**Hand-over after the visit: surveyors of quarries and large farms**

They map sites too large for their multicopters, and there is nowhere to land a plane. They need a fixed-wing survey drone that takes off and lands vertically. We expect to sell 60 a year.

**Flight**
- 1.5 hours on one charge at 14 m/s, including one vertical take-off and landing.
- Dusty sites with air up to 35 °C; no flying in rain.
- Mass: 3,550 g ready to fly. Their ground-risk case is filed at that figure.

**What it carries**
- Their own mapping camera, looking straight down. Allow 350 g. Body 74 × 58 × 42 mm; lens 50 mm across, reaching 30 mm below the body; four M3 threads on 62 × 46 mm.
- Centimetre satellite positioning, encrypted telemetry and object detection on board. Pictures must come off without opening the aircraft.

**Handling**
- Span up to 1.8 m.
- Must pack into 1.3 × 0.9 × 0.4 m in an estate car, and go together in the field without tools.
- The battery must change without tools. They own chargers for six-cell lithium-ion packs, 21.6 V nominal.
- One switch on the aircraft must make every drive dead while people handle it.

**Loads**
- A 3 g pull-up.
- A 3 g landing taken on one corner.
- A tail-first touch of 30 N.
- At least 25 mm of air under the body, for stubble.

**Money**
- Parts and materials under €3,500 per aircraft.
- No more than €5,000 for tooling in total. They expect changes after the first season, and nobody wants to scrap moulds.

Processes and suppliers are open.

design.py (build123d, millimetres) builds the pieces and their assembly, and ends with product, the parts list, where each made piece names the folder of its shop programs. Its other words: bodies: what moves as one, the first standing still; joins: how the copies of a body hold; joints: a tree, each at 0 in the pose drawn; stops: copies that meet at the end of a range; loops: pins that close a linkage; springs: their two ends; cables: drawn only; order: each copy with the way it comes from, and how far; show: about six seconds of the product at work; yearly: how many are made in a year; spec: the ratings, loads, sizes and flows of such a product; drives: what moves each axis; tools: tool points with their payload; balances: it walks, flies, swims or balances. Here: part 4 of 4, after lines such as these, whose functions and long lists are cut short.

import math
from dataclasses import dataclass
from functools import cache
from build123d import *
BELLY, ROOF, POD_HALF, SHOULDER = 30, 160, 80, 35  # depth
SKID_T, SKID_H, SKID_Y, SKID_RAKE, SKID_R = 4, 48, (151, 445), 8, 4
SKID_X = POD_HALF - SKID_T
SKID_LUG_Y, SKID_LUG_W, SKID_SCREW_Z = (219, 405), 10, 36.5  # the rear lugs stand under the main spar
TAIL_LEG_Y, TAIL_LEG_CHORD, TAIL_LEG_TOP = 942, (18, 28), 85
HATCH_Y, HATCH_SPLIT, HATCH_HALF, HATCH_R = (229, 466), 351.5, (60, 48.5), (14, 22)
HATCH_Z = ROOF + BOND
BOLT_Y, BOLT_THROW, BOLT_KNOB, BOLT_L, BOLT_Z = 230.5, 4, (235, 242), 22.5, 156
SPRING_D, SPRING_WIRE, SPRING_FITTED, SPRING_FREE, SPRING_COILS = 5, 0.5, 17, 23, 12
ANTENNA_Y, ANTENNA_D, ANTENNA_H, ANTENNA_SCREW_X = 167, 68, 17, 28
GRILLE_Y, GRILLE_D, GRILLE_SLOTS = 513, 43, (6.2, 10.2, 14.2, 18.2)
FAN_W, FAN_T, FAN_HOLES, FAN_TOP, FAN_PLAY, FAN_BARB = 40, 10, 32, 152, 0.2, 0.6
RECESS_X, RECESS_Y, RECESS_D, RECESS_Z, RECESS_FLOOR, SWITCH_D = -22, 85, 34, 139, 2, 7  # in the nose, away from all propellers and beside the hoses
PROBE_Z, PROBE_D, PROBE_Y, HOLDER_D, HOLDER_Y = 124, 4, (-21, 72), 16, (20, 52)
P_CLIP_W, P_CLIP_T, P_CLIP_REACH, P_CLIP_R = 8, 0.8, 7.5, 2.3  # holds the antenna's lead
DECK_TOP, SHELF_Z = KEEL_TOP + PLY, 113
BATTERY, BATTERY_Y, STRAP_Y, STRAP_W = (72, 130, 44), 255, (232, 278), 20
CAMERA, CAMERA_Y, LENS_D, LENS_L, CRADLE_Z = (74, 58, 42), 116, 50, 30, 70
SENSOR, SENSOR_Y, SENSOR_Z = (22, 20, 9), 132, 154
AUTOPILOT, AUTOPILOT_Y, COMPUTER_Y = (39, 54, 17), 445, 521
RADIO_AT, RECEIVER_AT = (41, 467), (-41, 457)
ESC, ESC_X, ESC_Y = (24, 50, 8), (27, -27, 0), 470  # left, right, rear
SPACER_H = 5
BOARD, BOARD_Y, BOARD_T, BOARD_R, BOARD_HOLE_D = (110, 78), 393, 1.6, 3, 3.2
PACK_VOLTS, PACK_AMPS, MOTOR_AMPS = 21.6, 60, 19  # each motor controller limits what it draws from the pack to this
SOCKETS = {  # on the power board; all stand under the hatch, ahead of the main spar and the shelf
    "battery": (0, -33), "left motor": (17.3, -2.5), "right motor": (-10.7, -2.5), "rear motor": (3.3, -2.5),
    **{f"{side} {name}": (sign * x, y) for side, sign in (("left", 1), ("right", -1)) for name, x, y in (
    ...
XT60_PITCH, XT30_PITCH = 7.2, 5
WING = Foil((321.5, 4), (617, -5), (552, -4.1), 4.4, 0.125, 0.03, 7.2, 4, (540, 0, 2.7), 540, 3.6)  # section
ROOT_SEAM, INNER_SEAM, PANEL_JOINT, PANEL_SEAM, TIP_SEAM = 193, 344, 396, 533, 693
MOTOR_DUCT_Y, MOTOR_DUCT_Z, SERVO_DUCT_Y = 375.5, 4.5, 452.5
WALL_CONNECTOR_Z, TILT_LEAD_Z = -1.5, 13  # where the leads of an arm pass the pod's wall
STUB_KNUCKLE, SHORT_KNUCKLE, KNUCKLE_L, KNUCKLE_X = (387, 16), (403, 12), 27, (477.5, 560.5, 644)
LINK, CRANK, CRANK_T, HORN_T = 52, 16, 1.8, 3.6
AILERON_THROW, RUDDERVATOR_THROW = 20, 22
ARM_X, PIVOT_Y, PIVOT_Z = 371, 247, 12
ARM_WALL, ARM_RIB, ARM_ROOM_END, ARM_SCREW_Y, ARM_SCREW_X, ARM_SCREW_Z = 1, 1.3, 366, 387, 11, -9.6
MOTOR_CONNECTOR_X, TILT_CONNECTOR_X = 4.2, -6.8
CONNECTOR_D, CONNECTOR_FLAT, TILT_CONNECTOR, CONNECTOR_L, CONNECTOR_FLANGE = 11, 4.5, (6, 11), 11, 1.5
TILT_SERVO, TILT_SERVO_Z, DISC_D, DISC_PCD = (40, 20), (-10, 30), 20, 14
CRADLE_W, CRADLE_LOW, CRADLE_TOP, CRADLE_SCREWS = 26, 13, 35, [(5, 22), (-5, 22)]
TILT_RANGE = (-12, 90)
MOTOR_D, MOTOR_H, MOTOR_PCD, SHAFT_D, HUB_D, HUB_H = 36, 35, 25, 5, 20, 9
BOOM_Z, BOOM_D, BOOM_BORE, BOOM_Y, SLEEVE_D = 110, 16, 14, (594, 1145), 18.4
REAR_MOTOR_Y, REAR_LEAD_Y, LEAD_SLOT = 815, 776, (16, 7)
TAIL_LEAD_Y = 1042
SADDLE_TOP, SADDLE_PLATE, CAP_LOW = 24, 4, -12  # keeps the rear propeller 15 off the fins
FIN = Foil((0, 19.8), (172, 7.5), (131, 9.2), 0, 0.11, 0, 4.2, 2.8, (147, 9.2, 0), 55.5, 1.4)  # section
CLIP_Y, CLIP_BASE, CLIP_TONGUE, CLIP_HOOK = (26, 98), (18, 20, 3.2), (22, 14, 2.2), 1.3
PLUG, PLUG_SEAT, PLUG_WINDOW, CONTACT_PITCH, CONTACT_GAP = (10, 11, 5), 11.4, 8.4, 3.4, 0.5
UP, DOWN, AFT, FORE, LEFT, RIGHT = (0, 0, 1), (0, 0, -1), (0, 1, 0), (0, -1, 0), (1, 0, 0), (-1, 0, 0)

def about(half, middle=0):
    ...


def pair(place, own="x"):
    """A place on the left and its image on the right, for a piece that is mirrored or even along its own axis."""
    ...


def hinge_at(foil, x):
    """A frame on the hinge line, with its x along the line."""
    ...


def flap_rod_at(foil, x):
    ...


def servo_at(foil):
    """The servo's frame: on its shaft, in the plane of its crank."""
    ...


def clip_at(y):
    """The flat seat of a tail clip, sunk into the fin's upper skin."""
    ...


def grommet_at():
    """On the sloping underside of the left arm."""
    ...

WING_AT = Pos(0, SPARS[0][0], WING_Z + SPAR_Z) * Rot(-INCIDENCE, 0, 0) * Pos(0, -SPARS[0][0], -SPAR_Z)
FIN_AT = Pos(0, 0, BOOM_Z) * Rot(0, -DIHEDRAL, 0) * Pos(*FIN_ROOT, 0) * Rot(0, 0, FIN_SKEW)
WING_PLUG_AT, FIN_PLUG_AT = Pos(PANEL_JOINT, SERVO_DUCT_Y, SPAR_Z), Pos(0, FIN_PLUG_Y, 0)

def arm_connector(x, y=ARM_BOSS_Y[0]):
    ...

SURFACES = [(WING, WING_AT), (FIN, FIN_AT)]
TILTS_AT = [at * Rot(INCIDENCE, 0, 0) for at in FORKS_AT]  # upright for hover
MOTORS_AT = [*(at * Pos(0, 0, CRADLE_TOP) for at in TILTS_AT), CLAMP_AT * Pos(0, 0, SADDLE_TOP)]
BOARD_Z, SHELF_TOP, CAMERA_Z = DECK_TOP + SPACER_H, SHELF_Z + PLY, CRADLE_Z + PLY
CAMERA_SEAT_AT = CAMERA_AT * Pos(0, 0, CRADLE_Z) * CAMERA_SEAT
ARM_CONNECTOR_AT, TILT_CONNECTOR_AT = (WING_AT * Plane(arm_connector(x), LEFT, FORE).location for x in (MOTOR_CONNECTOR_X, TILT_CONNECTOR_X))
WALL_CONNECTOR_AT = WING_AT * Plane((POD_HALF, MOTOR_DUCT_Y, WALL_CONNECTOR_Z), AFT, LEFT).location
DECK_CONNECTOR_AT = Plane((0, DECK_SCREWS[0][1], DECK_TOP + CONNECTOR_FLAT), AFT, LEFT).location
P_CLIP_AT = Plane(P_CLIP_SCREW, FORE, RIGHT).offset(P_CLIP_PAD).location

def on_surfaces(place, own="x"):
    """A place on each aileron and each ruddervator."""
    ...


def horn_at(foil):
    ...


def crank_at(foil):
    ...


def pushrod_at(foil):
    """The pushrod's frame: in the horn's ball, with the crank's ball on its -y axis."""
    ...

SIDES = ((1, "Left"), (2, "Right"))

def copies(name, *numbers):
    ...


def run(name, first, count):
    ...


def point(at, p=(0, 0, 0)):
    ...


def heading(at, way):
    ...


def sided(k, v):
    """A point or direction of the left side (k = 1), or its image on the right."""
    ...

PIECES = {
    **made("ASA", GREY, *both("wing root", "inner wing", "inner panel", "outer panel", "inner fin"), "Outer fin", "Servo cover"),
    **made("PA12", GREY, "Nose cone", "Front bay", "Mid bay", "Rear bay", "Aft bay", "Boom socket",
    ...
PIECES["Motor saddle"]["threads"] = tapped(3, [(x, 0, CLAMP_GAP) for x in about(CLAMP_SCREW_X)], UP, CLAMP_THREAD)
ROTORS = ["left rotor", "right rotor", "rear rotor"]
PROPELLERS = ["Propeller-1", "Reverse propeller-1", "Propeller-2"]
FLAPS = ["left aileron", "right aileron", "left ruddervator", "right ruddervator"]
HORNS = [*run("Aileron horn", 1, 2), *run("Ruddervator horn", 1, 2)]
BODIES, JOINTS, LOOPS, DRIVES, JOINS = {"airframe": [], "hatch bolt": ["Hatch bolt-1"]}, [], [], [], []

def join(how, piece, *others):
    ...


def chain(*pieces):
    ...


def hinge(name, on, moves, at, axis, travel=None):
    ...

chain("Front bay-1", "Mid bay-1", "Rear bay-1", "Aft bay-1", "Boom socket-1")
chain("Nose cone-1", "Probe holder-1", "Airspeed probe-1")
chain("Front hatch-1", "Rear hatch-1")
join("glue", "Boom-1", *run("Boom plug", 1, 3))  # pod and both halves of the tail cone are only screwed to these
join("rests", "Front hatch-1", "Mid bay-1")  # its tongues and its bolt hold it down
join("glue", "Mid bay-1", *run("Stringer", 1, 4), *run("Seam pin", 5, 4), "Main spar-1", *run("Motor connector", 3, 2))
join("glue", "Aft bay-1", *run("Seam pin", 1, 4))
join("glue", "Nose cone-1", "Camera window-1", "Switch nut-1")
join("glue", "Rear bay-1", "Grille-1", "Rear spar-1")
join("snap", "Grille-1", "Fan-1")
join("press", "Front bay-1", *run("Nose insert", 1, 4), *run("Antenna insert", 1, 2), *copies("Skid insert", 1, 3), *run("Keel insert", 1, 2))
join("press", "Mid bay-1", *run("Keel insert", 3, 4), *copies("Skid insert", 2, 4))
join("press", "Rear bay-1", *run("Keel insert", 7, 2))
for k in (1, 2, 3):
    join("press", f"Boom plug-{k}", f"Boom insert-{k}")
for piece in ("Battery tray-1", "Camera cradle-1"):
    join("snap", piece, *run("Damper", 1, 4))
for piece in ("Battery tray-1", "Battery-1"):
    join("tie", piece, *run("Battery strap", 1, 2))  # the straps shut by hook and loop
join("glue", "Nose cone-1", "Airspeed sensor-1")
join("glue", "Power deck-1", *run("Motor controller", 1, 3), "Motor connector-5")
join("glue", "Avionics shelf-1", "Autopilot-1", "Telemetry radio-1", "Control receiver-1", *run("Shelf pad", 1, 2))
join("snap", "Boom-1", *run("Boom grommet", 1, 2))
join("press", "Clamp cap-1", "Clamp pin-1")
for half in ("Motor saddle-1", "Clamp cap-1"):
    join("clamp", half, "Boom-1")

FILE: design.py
for k, side in SIDES:
    root, inner, end, panel, outer, tip, arm, fin = (f"{side} {name}-1" for name in (
        "wing root", "inner wing", "arm segment", "inner panel", "outer panel", "wing tip", "motor arm", "inner fin"))
    chain("Rear bay-1", root, inner, end)
    chain(panel, outer, tip)
    for segment in (root, inner, end):
        join("glue", segment, "Main spar-1", "Rear spar-1")
    for segment in (panel, outer):
        join("glue", segment, f"Outer main spar-{k}", f"Outer rear spar-{k}")
    join("glue", end, f"Latch keeper-{k}", f"Stub knuckle-{k}", f"Stub pin-{k}", f"Panel socket-{k}", f"Motor connector-{k}", f"Tilt connector-{k}")
    join("glue", panel, f"Latch keeper-{k + 2}", f"Short knuckle-{k}", f"{side} knuckle-1", f"Panel plug-{k}")
    join("glue", outer, *run(f"{side} knuckle", 2, 2), f"Aileron pin-{k}")
    join("snap", f"Latch clip-{k}", *copies("Latch keeper", k, k + 2))
    join("press", end, *copies("Arm insert", k, k + 2))
    join("press", arm, *run("Fork insert", 4 * k - 3, 4))
    join("snap", arm, f"Arm grommet-{k}")
    join("press", f"Tilt fork-{k}", f"Bearing outer ring-{k}")
    chain(f"Fin root rib-{k}", fin, f"Outer fin-{k}", f"Fin tip-{k}", f"Ruddervator pin-{k}")
    join("glue", fin, f"Front fin rod-{k}", f"Rear fin rod-{k}", f"Fin knuckle-{k}", f"Panel plug-{k + 2}")
    join("glue", "Front tail cone-1", f"Tail clip-{k}")
    join("glue", "Rear tail cone-1", f"Tail clip-{k + 2}", f"Panel socket-{k + 2}")
    join("snap", fin, *copies("Tail clip", k, k + 2))

    aileron = [f"Aileron tie-{k}", f"{side} inner aileron-1", f"{side} outer aileron-1", HORNS[k - 1]]
    ruddervator = [f"Ruddervator tie-{k}", f"Outer ruddervator-{k}", f"Inner ruddervator-{k}", HORNS[k + 1]]
    chain(*aileron)
    chain(*ruddervator)
    BODIES[FLAPS[k - 1]], BODIES[FLAPS[k + 1]] = aileron, ruddervator

    tilt = f"{side.lower()} tilt"
    BODIES[tilt] = [f"Tilt servo-{k}", f"Motor cradle-{k}", f"Motor stator-{k}", f"Bearing inner ring-{k}", f"Pivot screw-{k}",
                    *run("Front motor screw", 4 * k - 3, 4), *run("Cradle screw", 2 * k - 1, 2), *run("Cradle screw", 2 * k + 3, 2)]
    hinge(tilt, "airframe", tilt, TILTS_AT[k - 1], LEFT, TILT_RANGE)
    DRIVES.append({"joint": tilt, "by": [f"Tilt output-{k}", f"Tilt servo-{k}"], "rated": 0.8, "peak": 2.4, "speed": 400})

for k, (name, on, at) in enumerate(zip(ROTORS, ("left tilt", "right tilt", "airframe"), MOTORS_AT), 1):
    BODIES[name] = [f"Motor rotor-{k}", PROPELLERS[k - 1], f"Propeller washer-{k}", f"Propeller nut-{k}"]
    hinge(name, on, name, at, DOWN if "Reverse" in PROPELLERS[k - 1] else UP)
    DRIVES.append({"joint": name, "by": [f"Motor stator-{k}", f"Motor rotor-{k}"], "rated": 0.28, "peak": 0.42, "speed": 48000})  # 8000 rpm; the peak is the controller's 19 A

for k, (name, horn_place, crank_place, rod_place) in enumerate(zip(FLAPS, *(on_surfaces(at) for at in (horn_at, crank_at, pushrod_at))), 1):
    travel, axis = about(AILERON_THROW if k < 3 else RUDDERVATOR_THROW), heading(horn_place, LEFT)
    BODIES[f"{name} crank"], BODIES[f"{name} pushrod"] = [f"Servo crank-{k}"], [f"Pushrod-{k}", *copies("Ball link", k, k + 4)]
    for body, end in ((f"{name} crank", k), (name, k + 4)):
        BODIES[body] += [f"Link ball-{end}", f"Link screw-{end}", f"Link nut-{end}"]
    hinge(f"{name} servo", "airframe", f"{name} crank", crank_place, axis, travel)
    hinge(f"{name} pushrod", f"{name} crank", f"{name} pushrod", rod_place * Pos(0, -LINK, 0), axis)
    hinge(name, "airframe", name, horn_place, axis)
    LOOPS.append({"between": [f"{name} pushrod", name], "at": point(rod_place), "axis": axis})
    DRIVES.append({"joint": f"{name} servo", "by": [f"Servo-{k}", f"Servo crank-{k}"], "rated": 0.09, "peak": 0.25, "speed": 500})

for k, side in SIDES:  # the stub turns on a pin of its own, and the tie rod carries it along
    stub, hinge_place, tie_place = f"{side.lower()} stub", *(pair(WING_AT * at(WING, STUB_KNUCKLE[0]))[k - 1] for at in (hinge_at, flap_rod_at))
    BODIES[stub] = [f"{side} aileron stub-1"]
    hinge(stub, "airframe", stub, hinge_place, heading(hinge_place, LEFT))
    LOOPS.append({"between": [FLAPS[k - 1], stub], "at": point(tie_place), "axis": list(LEFT)})

JOINTS.append({"name": "hatch bolt", "type": "slide", "on": "airframe", "moves": "hatch bolt", "at": [0, BOLT_Y, BOLT_Z], "axis": list(AFT), "range": [0, BOLT_THROW]})


def put(names, way=None, travel=0, **more):
    names = [names] if isinstance(names, str) else names
    return {"put": names, **({"from": list(way), "travel": travel} if way else {}), **more}


def group(name, *steps):
    return {"group": name, "steps": list(steps)}


def linkage_steps(k, foil, frame, side):
    """Servo, cover and pushrod of surface k."""
    below, above, inboard, out = (sided(side, heading(frame * servo_at(foil), way)) for way in (DOWN, UP, RIGHT, LEFT))
    fore, aft = (sided(side, heading(frame * servo_at(foil), way)) for way in (FORE, AFT))
    return [
        group(f"servo {k}", put(f"Servo-{k}"), put(f"Servo crank-{k}", inboard, 12)),
        group(f"cover {k}", put(f"Servo cover-{k}"), put(f"@servo {k}", above, 20), put(copies("Lug screw", k, k + 4), inboard, 15)),
        put(f"@cover {k}", below, 30), put(copies("Cover screw", k, k + 4), below, 20),
        group(f"pushrod {k}", put(f"Pushrod-{k}"), *(put([f"Ball link-{end}", f"Link ball-{end}"], way, 10) for end, way in ((k, fore), (k + 4, aft)))),
        put(f"@pushrod {k}", below, 15),
        put(f"Link screw-{k}", inboard, 15), put(f"Link nut-{k}", out, 10), put(f"Link screw-{k + 4}", out, 15), put(f"Link nut-{k + 4}", inboard, 10)]


def skid_steps(k):
    out, first = sided(k, LEFT), 2 * k - 1
    return [put(run("Skid insert", first, 2), out, 12), put(f"Skid-{k}", DOWN, 22), put(run("Skid washer", first, 2), out, 8), put(run("Skid screw", first, 2), out, 16)]


def wing_steps(k, side):
    out, inboard = sided(k, LEFT), sided(k, RIGHT)
    up, down, fore, back = (heading(WING_AT, way) for way in (UP, DOWN, FORE, AFT))
    pin, aft = (sided(k, heading(WING_AT * hinge_at(WING, 0), way)) for way in (RIGHT, AFT))
    return [
        put(f"Motor connector-{k + 2}", out, 15), put(f"{side} wing root-1", out, 330), put(f"{side} inner wing-1", out, 220),
        group(f"{side} wing end", put(f"{side} arm segment-1"), put(copies("Arm insert", k, k + 2), down, 15), put(f"Latch keeper-{k}", up, 20),
              put([f"Motor connector-{k}", f"Tilt connector-{k}"], fore, 15), put(f"Panel socket-{k}", out, 15),
              put(f"Stub knuckle-{k}", aft, 70), put(f"{side} aileron stub-1", aft, 70), put(f"Stub pin-{k}", [-v for v in pin], 40)),
        put(f"@{side} wing end", out, 60),
        group(f"{side} motor", put(f"Motor stator-{k}"), put(f"Motor rotor-{k}", UP, 40), put(f"Motor cradle-{k}", DOWN, 10), put(run("Front motor screw", 4 * k - 3, 4), DOWN, 30)),
        group(f"{side} tilt", put(f"Tilt servo-{k}"), put(f"Tilt output-{k}", LEFT, 15), put(f"@{side} motor", UP, 25),
              put(run("Cradle screw", 2 * k - 1, 2), LEFT, 12), put(run("Cradle screw", 2 * k + 3, 2), RIGHT, 12)),
        group(f"{side} arm", put(f"{side} motor arm-1"), put(f"Arm grommet-{k}", heading(WING_AT * grommet_at(), DOWN), 8), put(run("Fork insert", 4 * k - 3, 4), fore, 12),
              put(f"Tilt fork-{k}", fore, 10), put(run("Fork screw", 4 * k - 3, 4), fore, 40), put(f"@{side} tilt", fore, 40), put(run("Disc screw", 4 * k - 3, 4), LEFT, 12),
              put(f"Spline screw-{k}", LEFT, 14), put([f"Bearing outer ring-{k}", f"Bearing inner ring-{k}"], RIGHT, 10), put(f"Pivot screw-{k}", RIGHT, 16)),
        put(f"@{side} arm", fore, 70), put(copies("Arm screw", k, k + 2), down, 16),
        group(f"{side} aileron", put(f"{side} inner aileron-1"), put(f"Aileron tie-{k}", inboard, 150), put(f"{side} outer aileron-1", out, 100), put(HORNS[k - 1], down, 25)),
        group(f"{side} panel", put(f"{side} inner panel-1"), put([f"Outer main spar-{k}", f"Outer rear spar-{k}"], out, 250),
              put(f"{side} outer panel-1", out, 200), put(f"{side} wing tip-1", out, 30), put(f"Latch keeper-{k + 2}", up, 20), put(f"Panel plug-{k}", inboard, 15),
              put([f"Short knuckle-{k}", *run(f"{side} knuckle", 1, 3)], aft, 80), put(f"@{side} aileron", path=[[round(step * v, 2) for v in way] for step, way in ((14, aft), (70, back))]),
              put(f"Aileron pin-{k}", pin, 300), *linkage_steps(k, WING, WING_AT, k)),
        put(f"@{side} panel", out, 110), put(f"Latch clip-{k}", up, 22)]


def fin_steps(k, side):
    out, inboard, below = (sided(k, heading(FIN_AT, way)) for way in (LEFT, RIGHT, DOWN))
    pin, aft = (sided(k, heading(FIN_AT * hinge_at(FIN, 0), way)) for way in (RIGHT, AFT))
    return [
        group(f"{side} ruddervator", put(f"Inner ruddervator-{k}"), put(f"Ruddervator tie-{k}", [-v for v in pin], 55), put(f"Outer ruddervator-{k}", [-v for v in pin], 55), put(HORNS[k + 1], below, 25)),
        group(f"{side} fin", put(f"{side} inner fin-1"), put([f"Front fin rod-{k}", f"Rear fin rod-{k}"], inboard, 250), put(f"Outer fin-{k}", out, 140),
              put(f"Fin tip-{k}", out, 15), put(f"Fin knuckle-{k}", aft, 50), put(f"@{side} ruddervator", aft, 60), put(f"Fin root rib-{k}", inboard, 50),
              put(f"Panel plug-{k + 2}", inboard, 50), put(f"Ruddervator pin-{k}", pin, 260), *linkage_steps(k + 2, FIN, FIN_AT, k)),
        put(f"Panel socket-{k + 2}", out, 15), *(put(f"Tail clip-{k + 2 * i}", sided(k, heading(FIN_AT * clip_at(y), UP)), 10) for i, y in enumerate(CLIP_Y)),
        put(f"@{side} fin", out, 50)]


ORDER = [
    put("Rear bay-1"), put("Grille-1", path=[[0, 0, -12], [0, -120, 0]]),
    put(run("Seam pin", 7, 2), FORE, 12), put("Mid bay-1", FORE, 12), put(run("Seam pin", 5, 2), FORE, 12), put("Front bay-1", FORE, 12), put(run("Stringer", 1, 4), FORE, 415),
    put(run("Nose insert", 1, 4), FORE, 10), put(run("Antenna insert", 1, 2), UP, 10), put(run("Keel insert", 1, 8), UP, 115),
    *(step for k, _ in SIDES for step in skid_steps(k)),
    group("pod tail", put("Aft bay-1"), put(run("Seam pin", 1, 2), FORE, 12), put(run("Seam pin", 3, 2), AFT, 12),
          put("Boom socket-1", AFT, 12)),
    put("@pod tail", AFT, 12),
    put(["Main spar-1", "Rear spar-1"], LEFT, 490),
    # Deck, shelf and tray slide in through the nose, and are screwed down and plugged up through the hatch
    group("deck", put("Power deck-1"), put(run("Board spacer", 1, 4), UP, 8), put("Power board-1", UP, 10), put(run("Board screw", 1, 4), UP, 20),
          put(run("Board nut", 1, 4), DOWN, 10), put([*run("Motor controller", 1, 3), "Motor connector-5"], UP, 15)),
    put("@deck", FORE, 370), put([*run("Deck screw", 1, 2), *run("Pillar", 1, 2)], UP, 115),
    group("shelf", put("Avionics shelf-1"), put(run("Computer screw", 1, 4), DOWN, 20), put(run("Computer spacer", 1, 4), UP, 15), put("Computer-1", UP, 15),
          put(run("Computer nut", 1, 4), UP, 20), put(["Autopilot-1", "Telemetry radio-1", "Control receiver-1", *run("Shelf pad", 1, 2)], UP, 25)),
    put("@shelf", FORE, 420), put(run("Pillar screw", 1, 2), UP, 60),
    put("Fan-1", path=[[0, -75, 0], [0, 0, 25]]),
    put("Lead clip screw-1", LEFT, 14), *(put(name, path=[[-20, 0, 0], [0, -75, 0]]) for name in ("Lead clip-1", "Lead clip nut-1")),
    group("camera", put("Camera cradle-1"), put("Camera-1", heading(CAMERA_SEAT_AT, UP), 35), put(run("Camera screw", 1, 4), heading(CAMERA_SEAT_AT, DOWN), 35), put(run("Damper", 1, 4), DOWN, 20)),
    group("tray", put("Battery tray-1"), put("@camera", UP, 30)),
    put("@tray", FORE, 220), put(run("Tray screw", 1, 4), UP, 115),
    put("Antenna-1", UP, 10), put(run("Antenna screw", 1, 2), UP, 22),
    group("nose", put("Nose cone-1"), put("Probe holder-1", FORE, 55), put("Airspeed probe-1", AFT, 180), put("Camera window-1", path=[[0, 0, 20], [0, 75, 0]]),
          put("Airspeed sensor-1", path=[[0, 0, -5], [0, 35, 0]]),
          put("Switch nut-1", path=[[0, 0, -12], [0, 75, 0]]), put("Arming switch-1", UP, 30)),
    put("@nose", FORE, 80), put(run("Nose screw", 1, 4), FORE, 150),
    *(step for k, side in SIDES for step in wing_steps(k, side)),
    *(group(f"boom plug {k}", put(f"Boom plug-{k}"), put(f"Boom insert-{k}", UP, 10)) for k in (1, 2, 3)),
    group("boom", put("Boom-1"), put("@boom plug 1", FORE, 90), put("@boom plug 2", AFT, 230), put("@boom plug 3", AFT, 20)),
    put("@boom", AFT, 130), put("Boom screw-1", UP, 30), put("Boom grommet-1", UP, 10),
    group("rear motor", put("Motor stator-3"), put("Motor rotor-3", UP, 40), put("Motor saddle-1", DOWN, 10), put(run("Rear motor screw", 1, 4), DOWN, 25)),
    group("clamp cap", put("Clamp cap-1"), put("Clamp pin-1", DOWN, 10)),
    put("@rear motor", UP, 15), put("@clamp cap", DOWN, 15), put(run("Clamp screw", 1, 2), DOWN, 26),
    group("front cone", put("Front tail cone-1"), put("Tail skid-1", DOWN, 20), put("Tail skid screw-1", LEFT, 35), put("Tail skid nut-1", RIGHT, 30)),
    put("@front cone", AFT, 250), put("Cone screw-1", UP, 25), put("Boom grommet-2", UP, 10),
    put("Rear tail cone-1", AFT, 125), put("Cone screw-2", UP, 25),
    *(step for k, side in SIDES for step in fin_steps(k, side)),
    put(PROPELLERS, UP, 22), put(run("Propeller washer", 1, 3), UP, 14), put(run("Propeller nut", 1, 3), UP, 14),
    put("Battery-1", path=[[0, 0, 32], [0, 47, 0], [0, 0, 80]]), put(run("Battery strap", 1, 2), in_place="threaded"),
    # The latch is built on the loose hatch; the rim pushes its bolt back as the hatch swings shut
    group("hatch", put("Front hatch-1"), put("Rear hatch-1", AFT, 10), put("Hatch bolt-1", path=[[0, BOLT_THROW - 0.2, 0], [0, 0, -16]]), put("Bolt spring-1", AFT, 10),
          put("Bolt housing-1", AFT, 40), put(run("Housing screw", 1, 2), DOWN, 12)),
    put("@hatch", turn={"at": [0, HATCH_Y[1], HATCH_Z], "axis": list(RIGHT), "angle": 3.5}, path=[[0, -6, 0.3], [0, 0, 25]]),
]

#
# Rail    Source                               Rating                   Feeds
# 21.6 V  6S2P pack, 60 A fuse, XT60, shunts   60 A; 27 A in hover      both 5 V converters, and the drive rail
# drive   six MOSFETs, by the arming switch    60 A                     three motor controllers (25 A fuse, XT30, 1.3 mm2), both 6 V converters
# 6 V     left and right converter             5 A each; 3.2 A stalled  the tilt, aileron and ruddervator servo of that side, each on its own resettable fuse
# 5 V     autopilot's converter                5 A; 1 A drawn           autopilot, with antenna, radios and airspeed sensor
# 5 V     payload converter                    5 A; 2.1 A drawn         computer, and camera with fan, each on its own resettable fuse
#
# Each converter has its own input fuse
# Motors, each drawing 19 A at most and 8 A in hover (23 and 15 A in the phases): controller, sleeved lead of three 1.3 mm2 thin-wall
#   cores through wing and arm, or through the boom; sensorless, braked by the controller. A motor's cores end in bullets, which pass
#   the grommets one by one
# Controllers: autopilot outputs 1 to 3, held low on the board, and a two-core throttle lead
# Tilt servos: outputs 4 and 5, three-core lead beside the motor's; surface servos: outputs 6 to 9, three-core lead and panel connector
# Each servo reads its own potentiometer; no axis has a brake
# Arming switch: two cores to the board; when it is open the drive rail is dead, and with it all nine drives. The autopilot reads that
#   rail, arms only by radio once it is live, and holds it on while airborne; the radio's kill switch stops running rotors
# Satellite receiver and compass, airspeed sensor, radios, computer and camera trigger: one lead each to the autopilot
# Camera: a data lead to the computer, which hands the survey on by Wi-Fi; the nose stays on, and both hoses are inside it
# Leads end in plugs, and a tie inside each grommet takes their pull; the plugs on the board and on the autopilot are not drawn

PACK_LEAD, SUPPLY_LEAD, PHASE_LEAD, SERVO_LEAD, SIGNAL_LEAD, HOSE = 4, 2.6, 4.4, 2, 1.6, 3.5
BEND_RADIUS = 3.5  # diameters
RED, DARK, ORANGE = "#c0281e rubber", "black rubber", "#d07a28 rubber"
ESC_TOP, BATTERY_TOP, AUTOPILOT_TOP = DECK_TOP + ESC[2] - 2, DECK_TOP + BATTERY[2], SHELF_TOP + AUTOPILOT[2]
ESC_FRONT, ESC_BACK, AUTOPILOT_FRONT, PHASE_Z = ESC_Y - 21, ESC_Y + ESC[1] / 2, AUTOPILOT_Y - AUTOPILOT[1] / 2, DECK_TOP + 3
CABLES = []


def lead(d, finish, *corners, tilt=None, moving=0):
    """A cable round corners; the last few corners move with a tilt unit."""
    corners = [Vector(*p) for p in corners]
    ways = [(b - a).normalized() for a, b in zip(corners, corners[1:])]
    stations = [(0, corners[0], ways[0])]
    for k, (corner, before, after) in enumerate(zip(corners[1:], ways, ways[1:]), 1):
        half, radius = math.radians(before.get_angle(after)) / 2, BEND_RADIUS * d
        reach, crown = radius * math.tan(half), (after - before).normalized() * radius * (1 / math.cos(half) - 1)
        stations += [(k, corner - before * reach, before), (k, corner + crown, (before + after).normalized()), (k, corner + after * reach, after)]
    stations.append((len(ways), corners[-1], ways[-1]))
    CABLES.append({"d": d, "finish": finish, "through": [
        [tilt if k >= len(corners) - moving else "airframe", [round(v, 2) for v in p], [round(v, 3) for v in way]] for k, p, way in stations]})


def rising(name, z, pin=(0, 0)):
    """From a socket of the power board straight up to z."""
    x, y = (a + b for a, b in zip(SOCKETS[name], pin))
    return (x, BOARD_Y + y, BOARD_Z + BOARD_T), (x, BOARD_Y + y, z)


def falling(x, y, z, end):
    return (x, y, z), (x, y, end)


def to_autopilot(x, y, z):
    return (x, y, z), (x, AUTOPILOT_FRONT, z)


def within(at, *corners):
    return [point(at, p) for p in corners]


def mouth(at, end, run=0):
    """One end (1 or -1) of a connector, or a point that far out from it."""
    return point(at, (0, 0, (end > 0) * CONNECTOR_FLANGE + end * (CONNECTOR_L + run)))


def through_grommet(x, reach):
    """From a connector in the left arm down through its grommet, at 45 degrees."""
    _, y, z = point(grommet_at(), (0, 0, ARM_WALL / 2))
    return within(WING_AT, *((ARM_X + x, y + step, z + step) for step in (MOTOR_DUCT_Z - z, -reach)))


for pole, colour in ((1, RED), (-1, DARK)):
    lead(PACK_LEAD, colour, *rising("battery", 120, (pole * XT60_PITCH / 2, 0)), *falling(pole * XT60_PITCH / 2, BATTERY_Y + 50, 120, BATTERY_TOP))
    for name, x in zip(("left motor", "right motor", "rear motor"), ESC_X):
        z = 90.5 - 2 * pole
        lead(SUPPLY_LEAD, colour, *rising(name, z, (0, pole * XT30_PITCH / 2)), *falling(x + pole * XT30_PITCH / 2, ESC_FRONT, z, ESC_TOP))
    lead(1.2, colour, *rising("arming", 88, (pole, 0)), (48 + pole, 345, 88), (48 + pole, 172, 88), (48 + pole, RECESS_Y, 118 + pole),
         *falling(RECESS_X + 2 * pole, RECESS_Y, 118 + pole, RECESS_Z - 12))  # beside the battery, then between camera and hoses

for k, side in SIDES:
    name, out, tilt_at = side.lower(), lambda *corners: [sided(k, p) for p in corners], TILTS_AT[k - 1]
    lead(SIGNAL_LEAD, ORANGE, *rising(f"{name} throttle", 77), *out((21, 378, 77), (21, 425, 77), *falling(ESC_X[0] - 7, ESC_FRONT, 77, ESC_TOP)))
    lead(2.4, DARK, *rising(f"{name} outputs", 125), *out(*to_autopilot(15, 398, 125)))

    lead(PHASE_LEAD, DARK, *out((ESC_X[0], ESC_BACK, PHASE_Z), (ESC_X[0], ESC_BACK + 17, PHASE_Z), (53, ESC_BACK + 17, 87), (53, 415, 87),
         mouth(WALL_CONNECTOR_AT, -1, 16), mouth(WALL_CONNECTOR_AT, -1)))
    lead(PHASE_LEAD, DARK, *out(mouth(WALL_CONNECTOR_AT, 1), mouth(WALL_CONNECTOR_AT, 1, 20), *within(WING_AT, (170, MOTOR_DUCT_Y, 2.5), (335, MOTOR_DUCT_Y, 2.5),
         arm_connector(MOTOR_CONNECTOR_X, MOTOR_DUCT_Y)), mouth(ARM_CONNECTOR_AT, -1)))
    if k == 1:  # beside the fork on the left; on the right under the servo and up its front, where tilting slackens it
        loop = [(-45, 13, -40), (-45, 6, CRADLE_TOP + 3), (0.5 - MOTOR_D / 2, 0, CRADLE_TOP + 3)]
    else:
        loop = [(0, -16, -40), (0, -16, CRADLE_TOP)]
    lead(PHASE_LEAD, DARK, *out(mouth(ARM_CONNECTOR_AT, 1), *through_grommet(2, 20)), *within(tilt_at, *loop), tilt=f"{name} tilt", moving=len(loop) - 1)

    duct = within(WING_AT, *((x, MOTOR_DUCT_Y, z) for x, z in ((62, TILT_LEAD_Z), (110, TILT_LEAD_Z), (170, 9), (ARM_X + TILT_CONNECTOR_X, 9))))
    lead(SERVO_LEAD, DARK, *rising(f"{name} tilt", duct[0][2]), *out(*duct, mouth(TILT_CONNECTOR_AT, -1, 5), mouth(TILT_CONNECTOR_AT, -1)))
    loop = [sided(k, (TILT_CONNECTOR_X, y, z)) for y, z in ((-24, -26), (-24, -5), (-TILT_SERVO[1] / 2, -5))]
    lead(SERVO_LEAD, DARK, *out(mouth(TILT_CONNECTOR_AT, 1), *through_grommet(-2.5, 12)), *within(tilt_at, *loop), tilt=f"{name} tilt", moving=3)

    lead(SERVO_LEAD, ORANGE, *rising(f"{name} aileron", 81), *out((60, 366, 81), (60, 435, 81), *within(WING_AT * WING_PLUG_AT, (62 - PANEL_JOINT, 0, 0), (-PLUG[0], 0, 0))))
    beside = [(3.6, y, BOOM_Z - 1.8) for y in (585, TAIL_LEG_Y)]  # beside the motor's lead, under the boom's screws
    slot = [(1.2, TAIL_LEAD_Y, z) for z in (BOOM_Z - 3, BOOM_Z + BOOM_D)]
    lead(SERVO_LEAD, ORANGE, *rising(f"{name} tail", 81), *out((24, 364, 81), (24, 425, 81), (15, 440, 81), (9, 574, 81), *beside, *slot,
         *within(FIN_AT * FIN_PLUG_AT, (-33, 0, 0), (-PLUG[0], 0, 0))))
    for (foil, frame), plug_at in zip(SURFACES, (WING_PLUG_AT, FIN_PLUG_AT)):
        lead(SERVO_LEAD, ORANGE, *out(*within(frame * plug_at, (PLUG[0], 0, 0), (25, 0, 0)), *within(frame * servo_at(foil), (-27, -12, 0), (5, -12, 0))))

lead(PHASE_LEAD, DARK, (0, ESC_BACK, PHASE_Z), (0, ESC_BACK + 35, PHASE_Z), (-66, ESC_BACK + 35, 67), mouth(DECK_CONNECTOR_AT, -1, 55), mouth(DECK_CONNECTOR_AT, -1))
lead(PHASE_LEAD, DARK, mouth(DECK_CONNECTOR_AT, 1), mouth(DECK_CONNECTOR_AT, 1, 54), (66, 535, 67), (0, 562, BOOM_Z - 3), (0, REAR_LEAD_Y - 7, BOOM_Z - 3),
     (0, REAR_LEAD_Y + 12, BOOM_Z + SADDLE_TOP + 3), (0, REAR_MOTOR_Y - MOTOR_D / 2 + 0.5, BOOM_Z + SADDLE_TOP + 3))
lead(SIGNAL_LEAD, ORANGE, *rising("rear throttle", 73), (-17, 390, 73), (-17, 425, 73), *falling(-7, ESC_FRONT, 73, ESC_TOP))
lead(2.4, DARK, *rising("autopilot", 119.5), *to_autopilot(9, 404, 119.5))
lead(SERVO_LEAD, RED, *rising("computer", 85), (-33, 420, 85), (-33, 470, 85), *falling(-18, COMPUTER_Y - 21, 85, SHELF_TOP + SPACER_H))
lead(SIGNAL_LEAD, RED, *rising("camera", 89), (-40, 378, 89), (-40, 345, 89), (-48, 330, 89), (-48, 172, 79), *within(CAMERA_SEAT_AT, (-30, 46, 4), (-30, CAMERA[1] / 2, 4)))
lead(SIGNAL_LEAD, RED, *rising("fan", FAN_TOP - 5), (-30, 460, FAN_TOP - 5), (-10, 478, FAN_TOP - 5), (-10, GRILLE_Y - FAN_W / 2, FAN_TOP - 5))
lead(2.6, DARK, (0, ANTENNA_Y, ROOF), (0, ANTENNA_Y, 142), *within(P_CLIP_AT, *((x, P_CLIP_REACH, P_CLIP_R) for x in (20, -20))),
     (65, 270, 137), (65, 392, 137), *to_autopilot(8, 403, 130))
lead(SIGNAL_LEAD, DARK, *within(CAMERA_SEAT_AT, (-25, 23, CAMERA[2]), (-25, 23, CAMERA[2] + 14.5)), (-58, 170, 131), (-58, 378, 131), *to_autopilot(-3, 398, 128))
lead(SERVO_LEAD, DARK, *within(CAMERA_SEAT_AT, (25, 23, CAMERA[2]), (25, 23, CAMERA[2] + 13.5)), *((x, y, 130) for x, y in ((59, 170), (59, COMPUTER_Y - 17), (42.5, COMPUTER_Y - 17))))

lead(SERVO_LEAD, DARK, *((0, SENSOR_Y + y, SENSOR_Z - 5) for y in (SENSOR[1] / 2, 20)), (-63, 205, 137), (-63, 392, 137), *to_autopilot(-9, 404, 131))
for x, y, top, port in ((*RADIO_AT, 11, (12, 450)), (*RECEIVER_AT, 6, (-12, 445)), (-37.5, COMPUTER_Y - 14, SPACER_H + 10, (-12, 458))):
    lead(SIGNAL_LEAD, DARK, *reversed(falling(x, y, 143, SHELF_TOP + top)), *falling(*port, 143, AUTOPILOT_TOP))
BARB_Z = SENSOR_Z - SENSOR[2] - 6
lead(HOSE, "clear", (0, PROBE_Y[1] + 8, PROBE_Z), (0, 95, PROBE_Z), *falling(-4, SENSOR_Y, PROBE_Z, BARB_Z))
lead(HOSE, "clear", (8.9, PROBE_Y[1] + 4.1, PROBE_Z), (19, PROBE_Y[1] + 14.2, PROBE_Z), *falling(4, SENSOR_Y, PROBE_Z, BARB_Z))

THRUST, ROTOR_SHOW = 24, 900
SERVOS = [f"{name} servo" for name in FLAPS]
FLIGHT = [  # seconds, both tilts, the four surfaces, and whether the rear rotor runs
    (0.9, (0, 0), (0, 0, 0, 0), True),  # lift off
    (0.7, (TILT_RANGE[0], -TILT_RANGE[0]), (0, 0, 0, 0), True),  # yaw on to the survey line
    (1.4, (90, 90), (0, 0, RUDDERVATOR_THROW, RUDDERVATOR_THROW), True),  # transition
    (0.8, (90, 90), (AILERON_THROW, -AILERON_THROW, RUDDERVATOR_THROW, -RUDDERVATOR_THROW), False),  # turn at the end of the line
    (0.9, (90, 90), (-AILERON_THROW, AILERON_THROW, -RUDDERVATOR_THROW, RUDDERVATOR_THROW), False),  # and on to the next
    (1.5, (0, 0), (0, 0, 0, 0), True),  # back to hover, and land
]
SHOW, front_turn, rear_turn = [], 0, 0
for seconds, tilts, surfaces, lifting in FLIGHT:
    front_turn, rear_turn = front_turn + round(ROTOR_SHOW * seconds), rear_turn + round(ROTOR_SHOW * seconds) * lifting
    SHOW.append({"move": dict(zip([*ROTORS, "left tilt", "right tilt", *SERVOS], [front_turn, front_turn, rear_turn, *tilts, *surfaces])), "seconds": seconds, "steady": True})

product = {
    "name": "Tilt-rotor VTOL survey drone",
    "yearly": 60,
    "pieces": PIECES,
    "bodies": BODIES,
    "joins": JOINS,
    "joints": JOINTS,
    "loops": LOOPS,
    "drives": DRIVES,
    "stops": [{"joint": "hatch bolt", "at": at, "between": ["Hatch bolt-1", "Front hatch-1"]} for at in (0, BOLT_THROW)],
    "springs": [{"copy": "Bolt spring-1", "from": ["hatch bolt", [0, BOLT_Y + BOLT_L, BOLT_Z]], "to": ["airframe", [0, BOLT_Y + BOLT_L + SPRING_FITTED, BOLT_Z]]}],
    "cables": CABLES,
    "order": ORDER,
    "balances": True,
    "tools": [{"on": "Camera cradle-1", "at": [0, CAMERA_Y, CAMERA_Z], "payload_kg": 0.35}],
    "show": SHOW,
    "spec": {
        "grams": 3550,
        "size": [1600, None, None],
        "volts": PACK_VOLTS,
        "run_hours": 1.5,
        "loads": [
            *({"on": f"Motor stator-{k}", "newtons": THRUST, "way": list(UP)} for k in (1, 2, 3)),
            *({"on": f"{side} outer panel-1", "newtons": 26, "way": list(UP), "at": sided(k, point(WING_AT, (580, 420, 0)))} for k, side in SIDES),  # a panel's lift at 3 g
            {"on": "Battery tray-1", "newtons": 35},  # battery and camera at 3 g
            *({"on": "Skid-1", "newtons": 120, "way": list(UP), "at": [SKID_X + SKID_T / 2, y, 0]} for y in SKID_LUG_Y),  # a 3 g landing on one end of one skid
            {"on": "Tail skid-1", "newtons": 30, "way": list(UP), "at": [0, TAIL_LEG_Y, 0]},  # a tail-first landing
        ],
    },
}
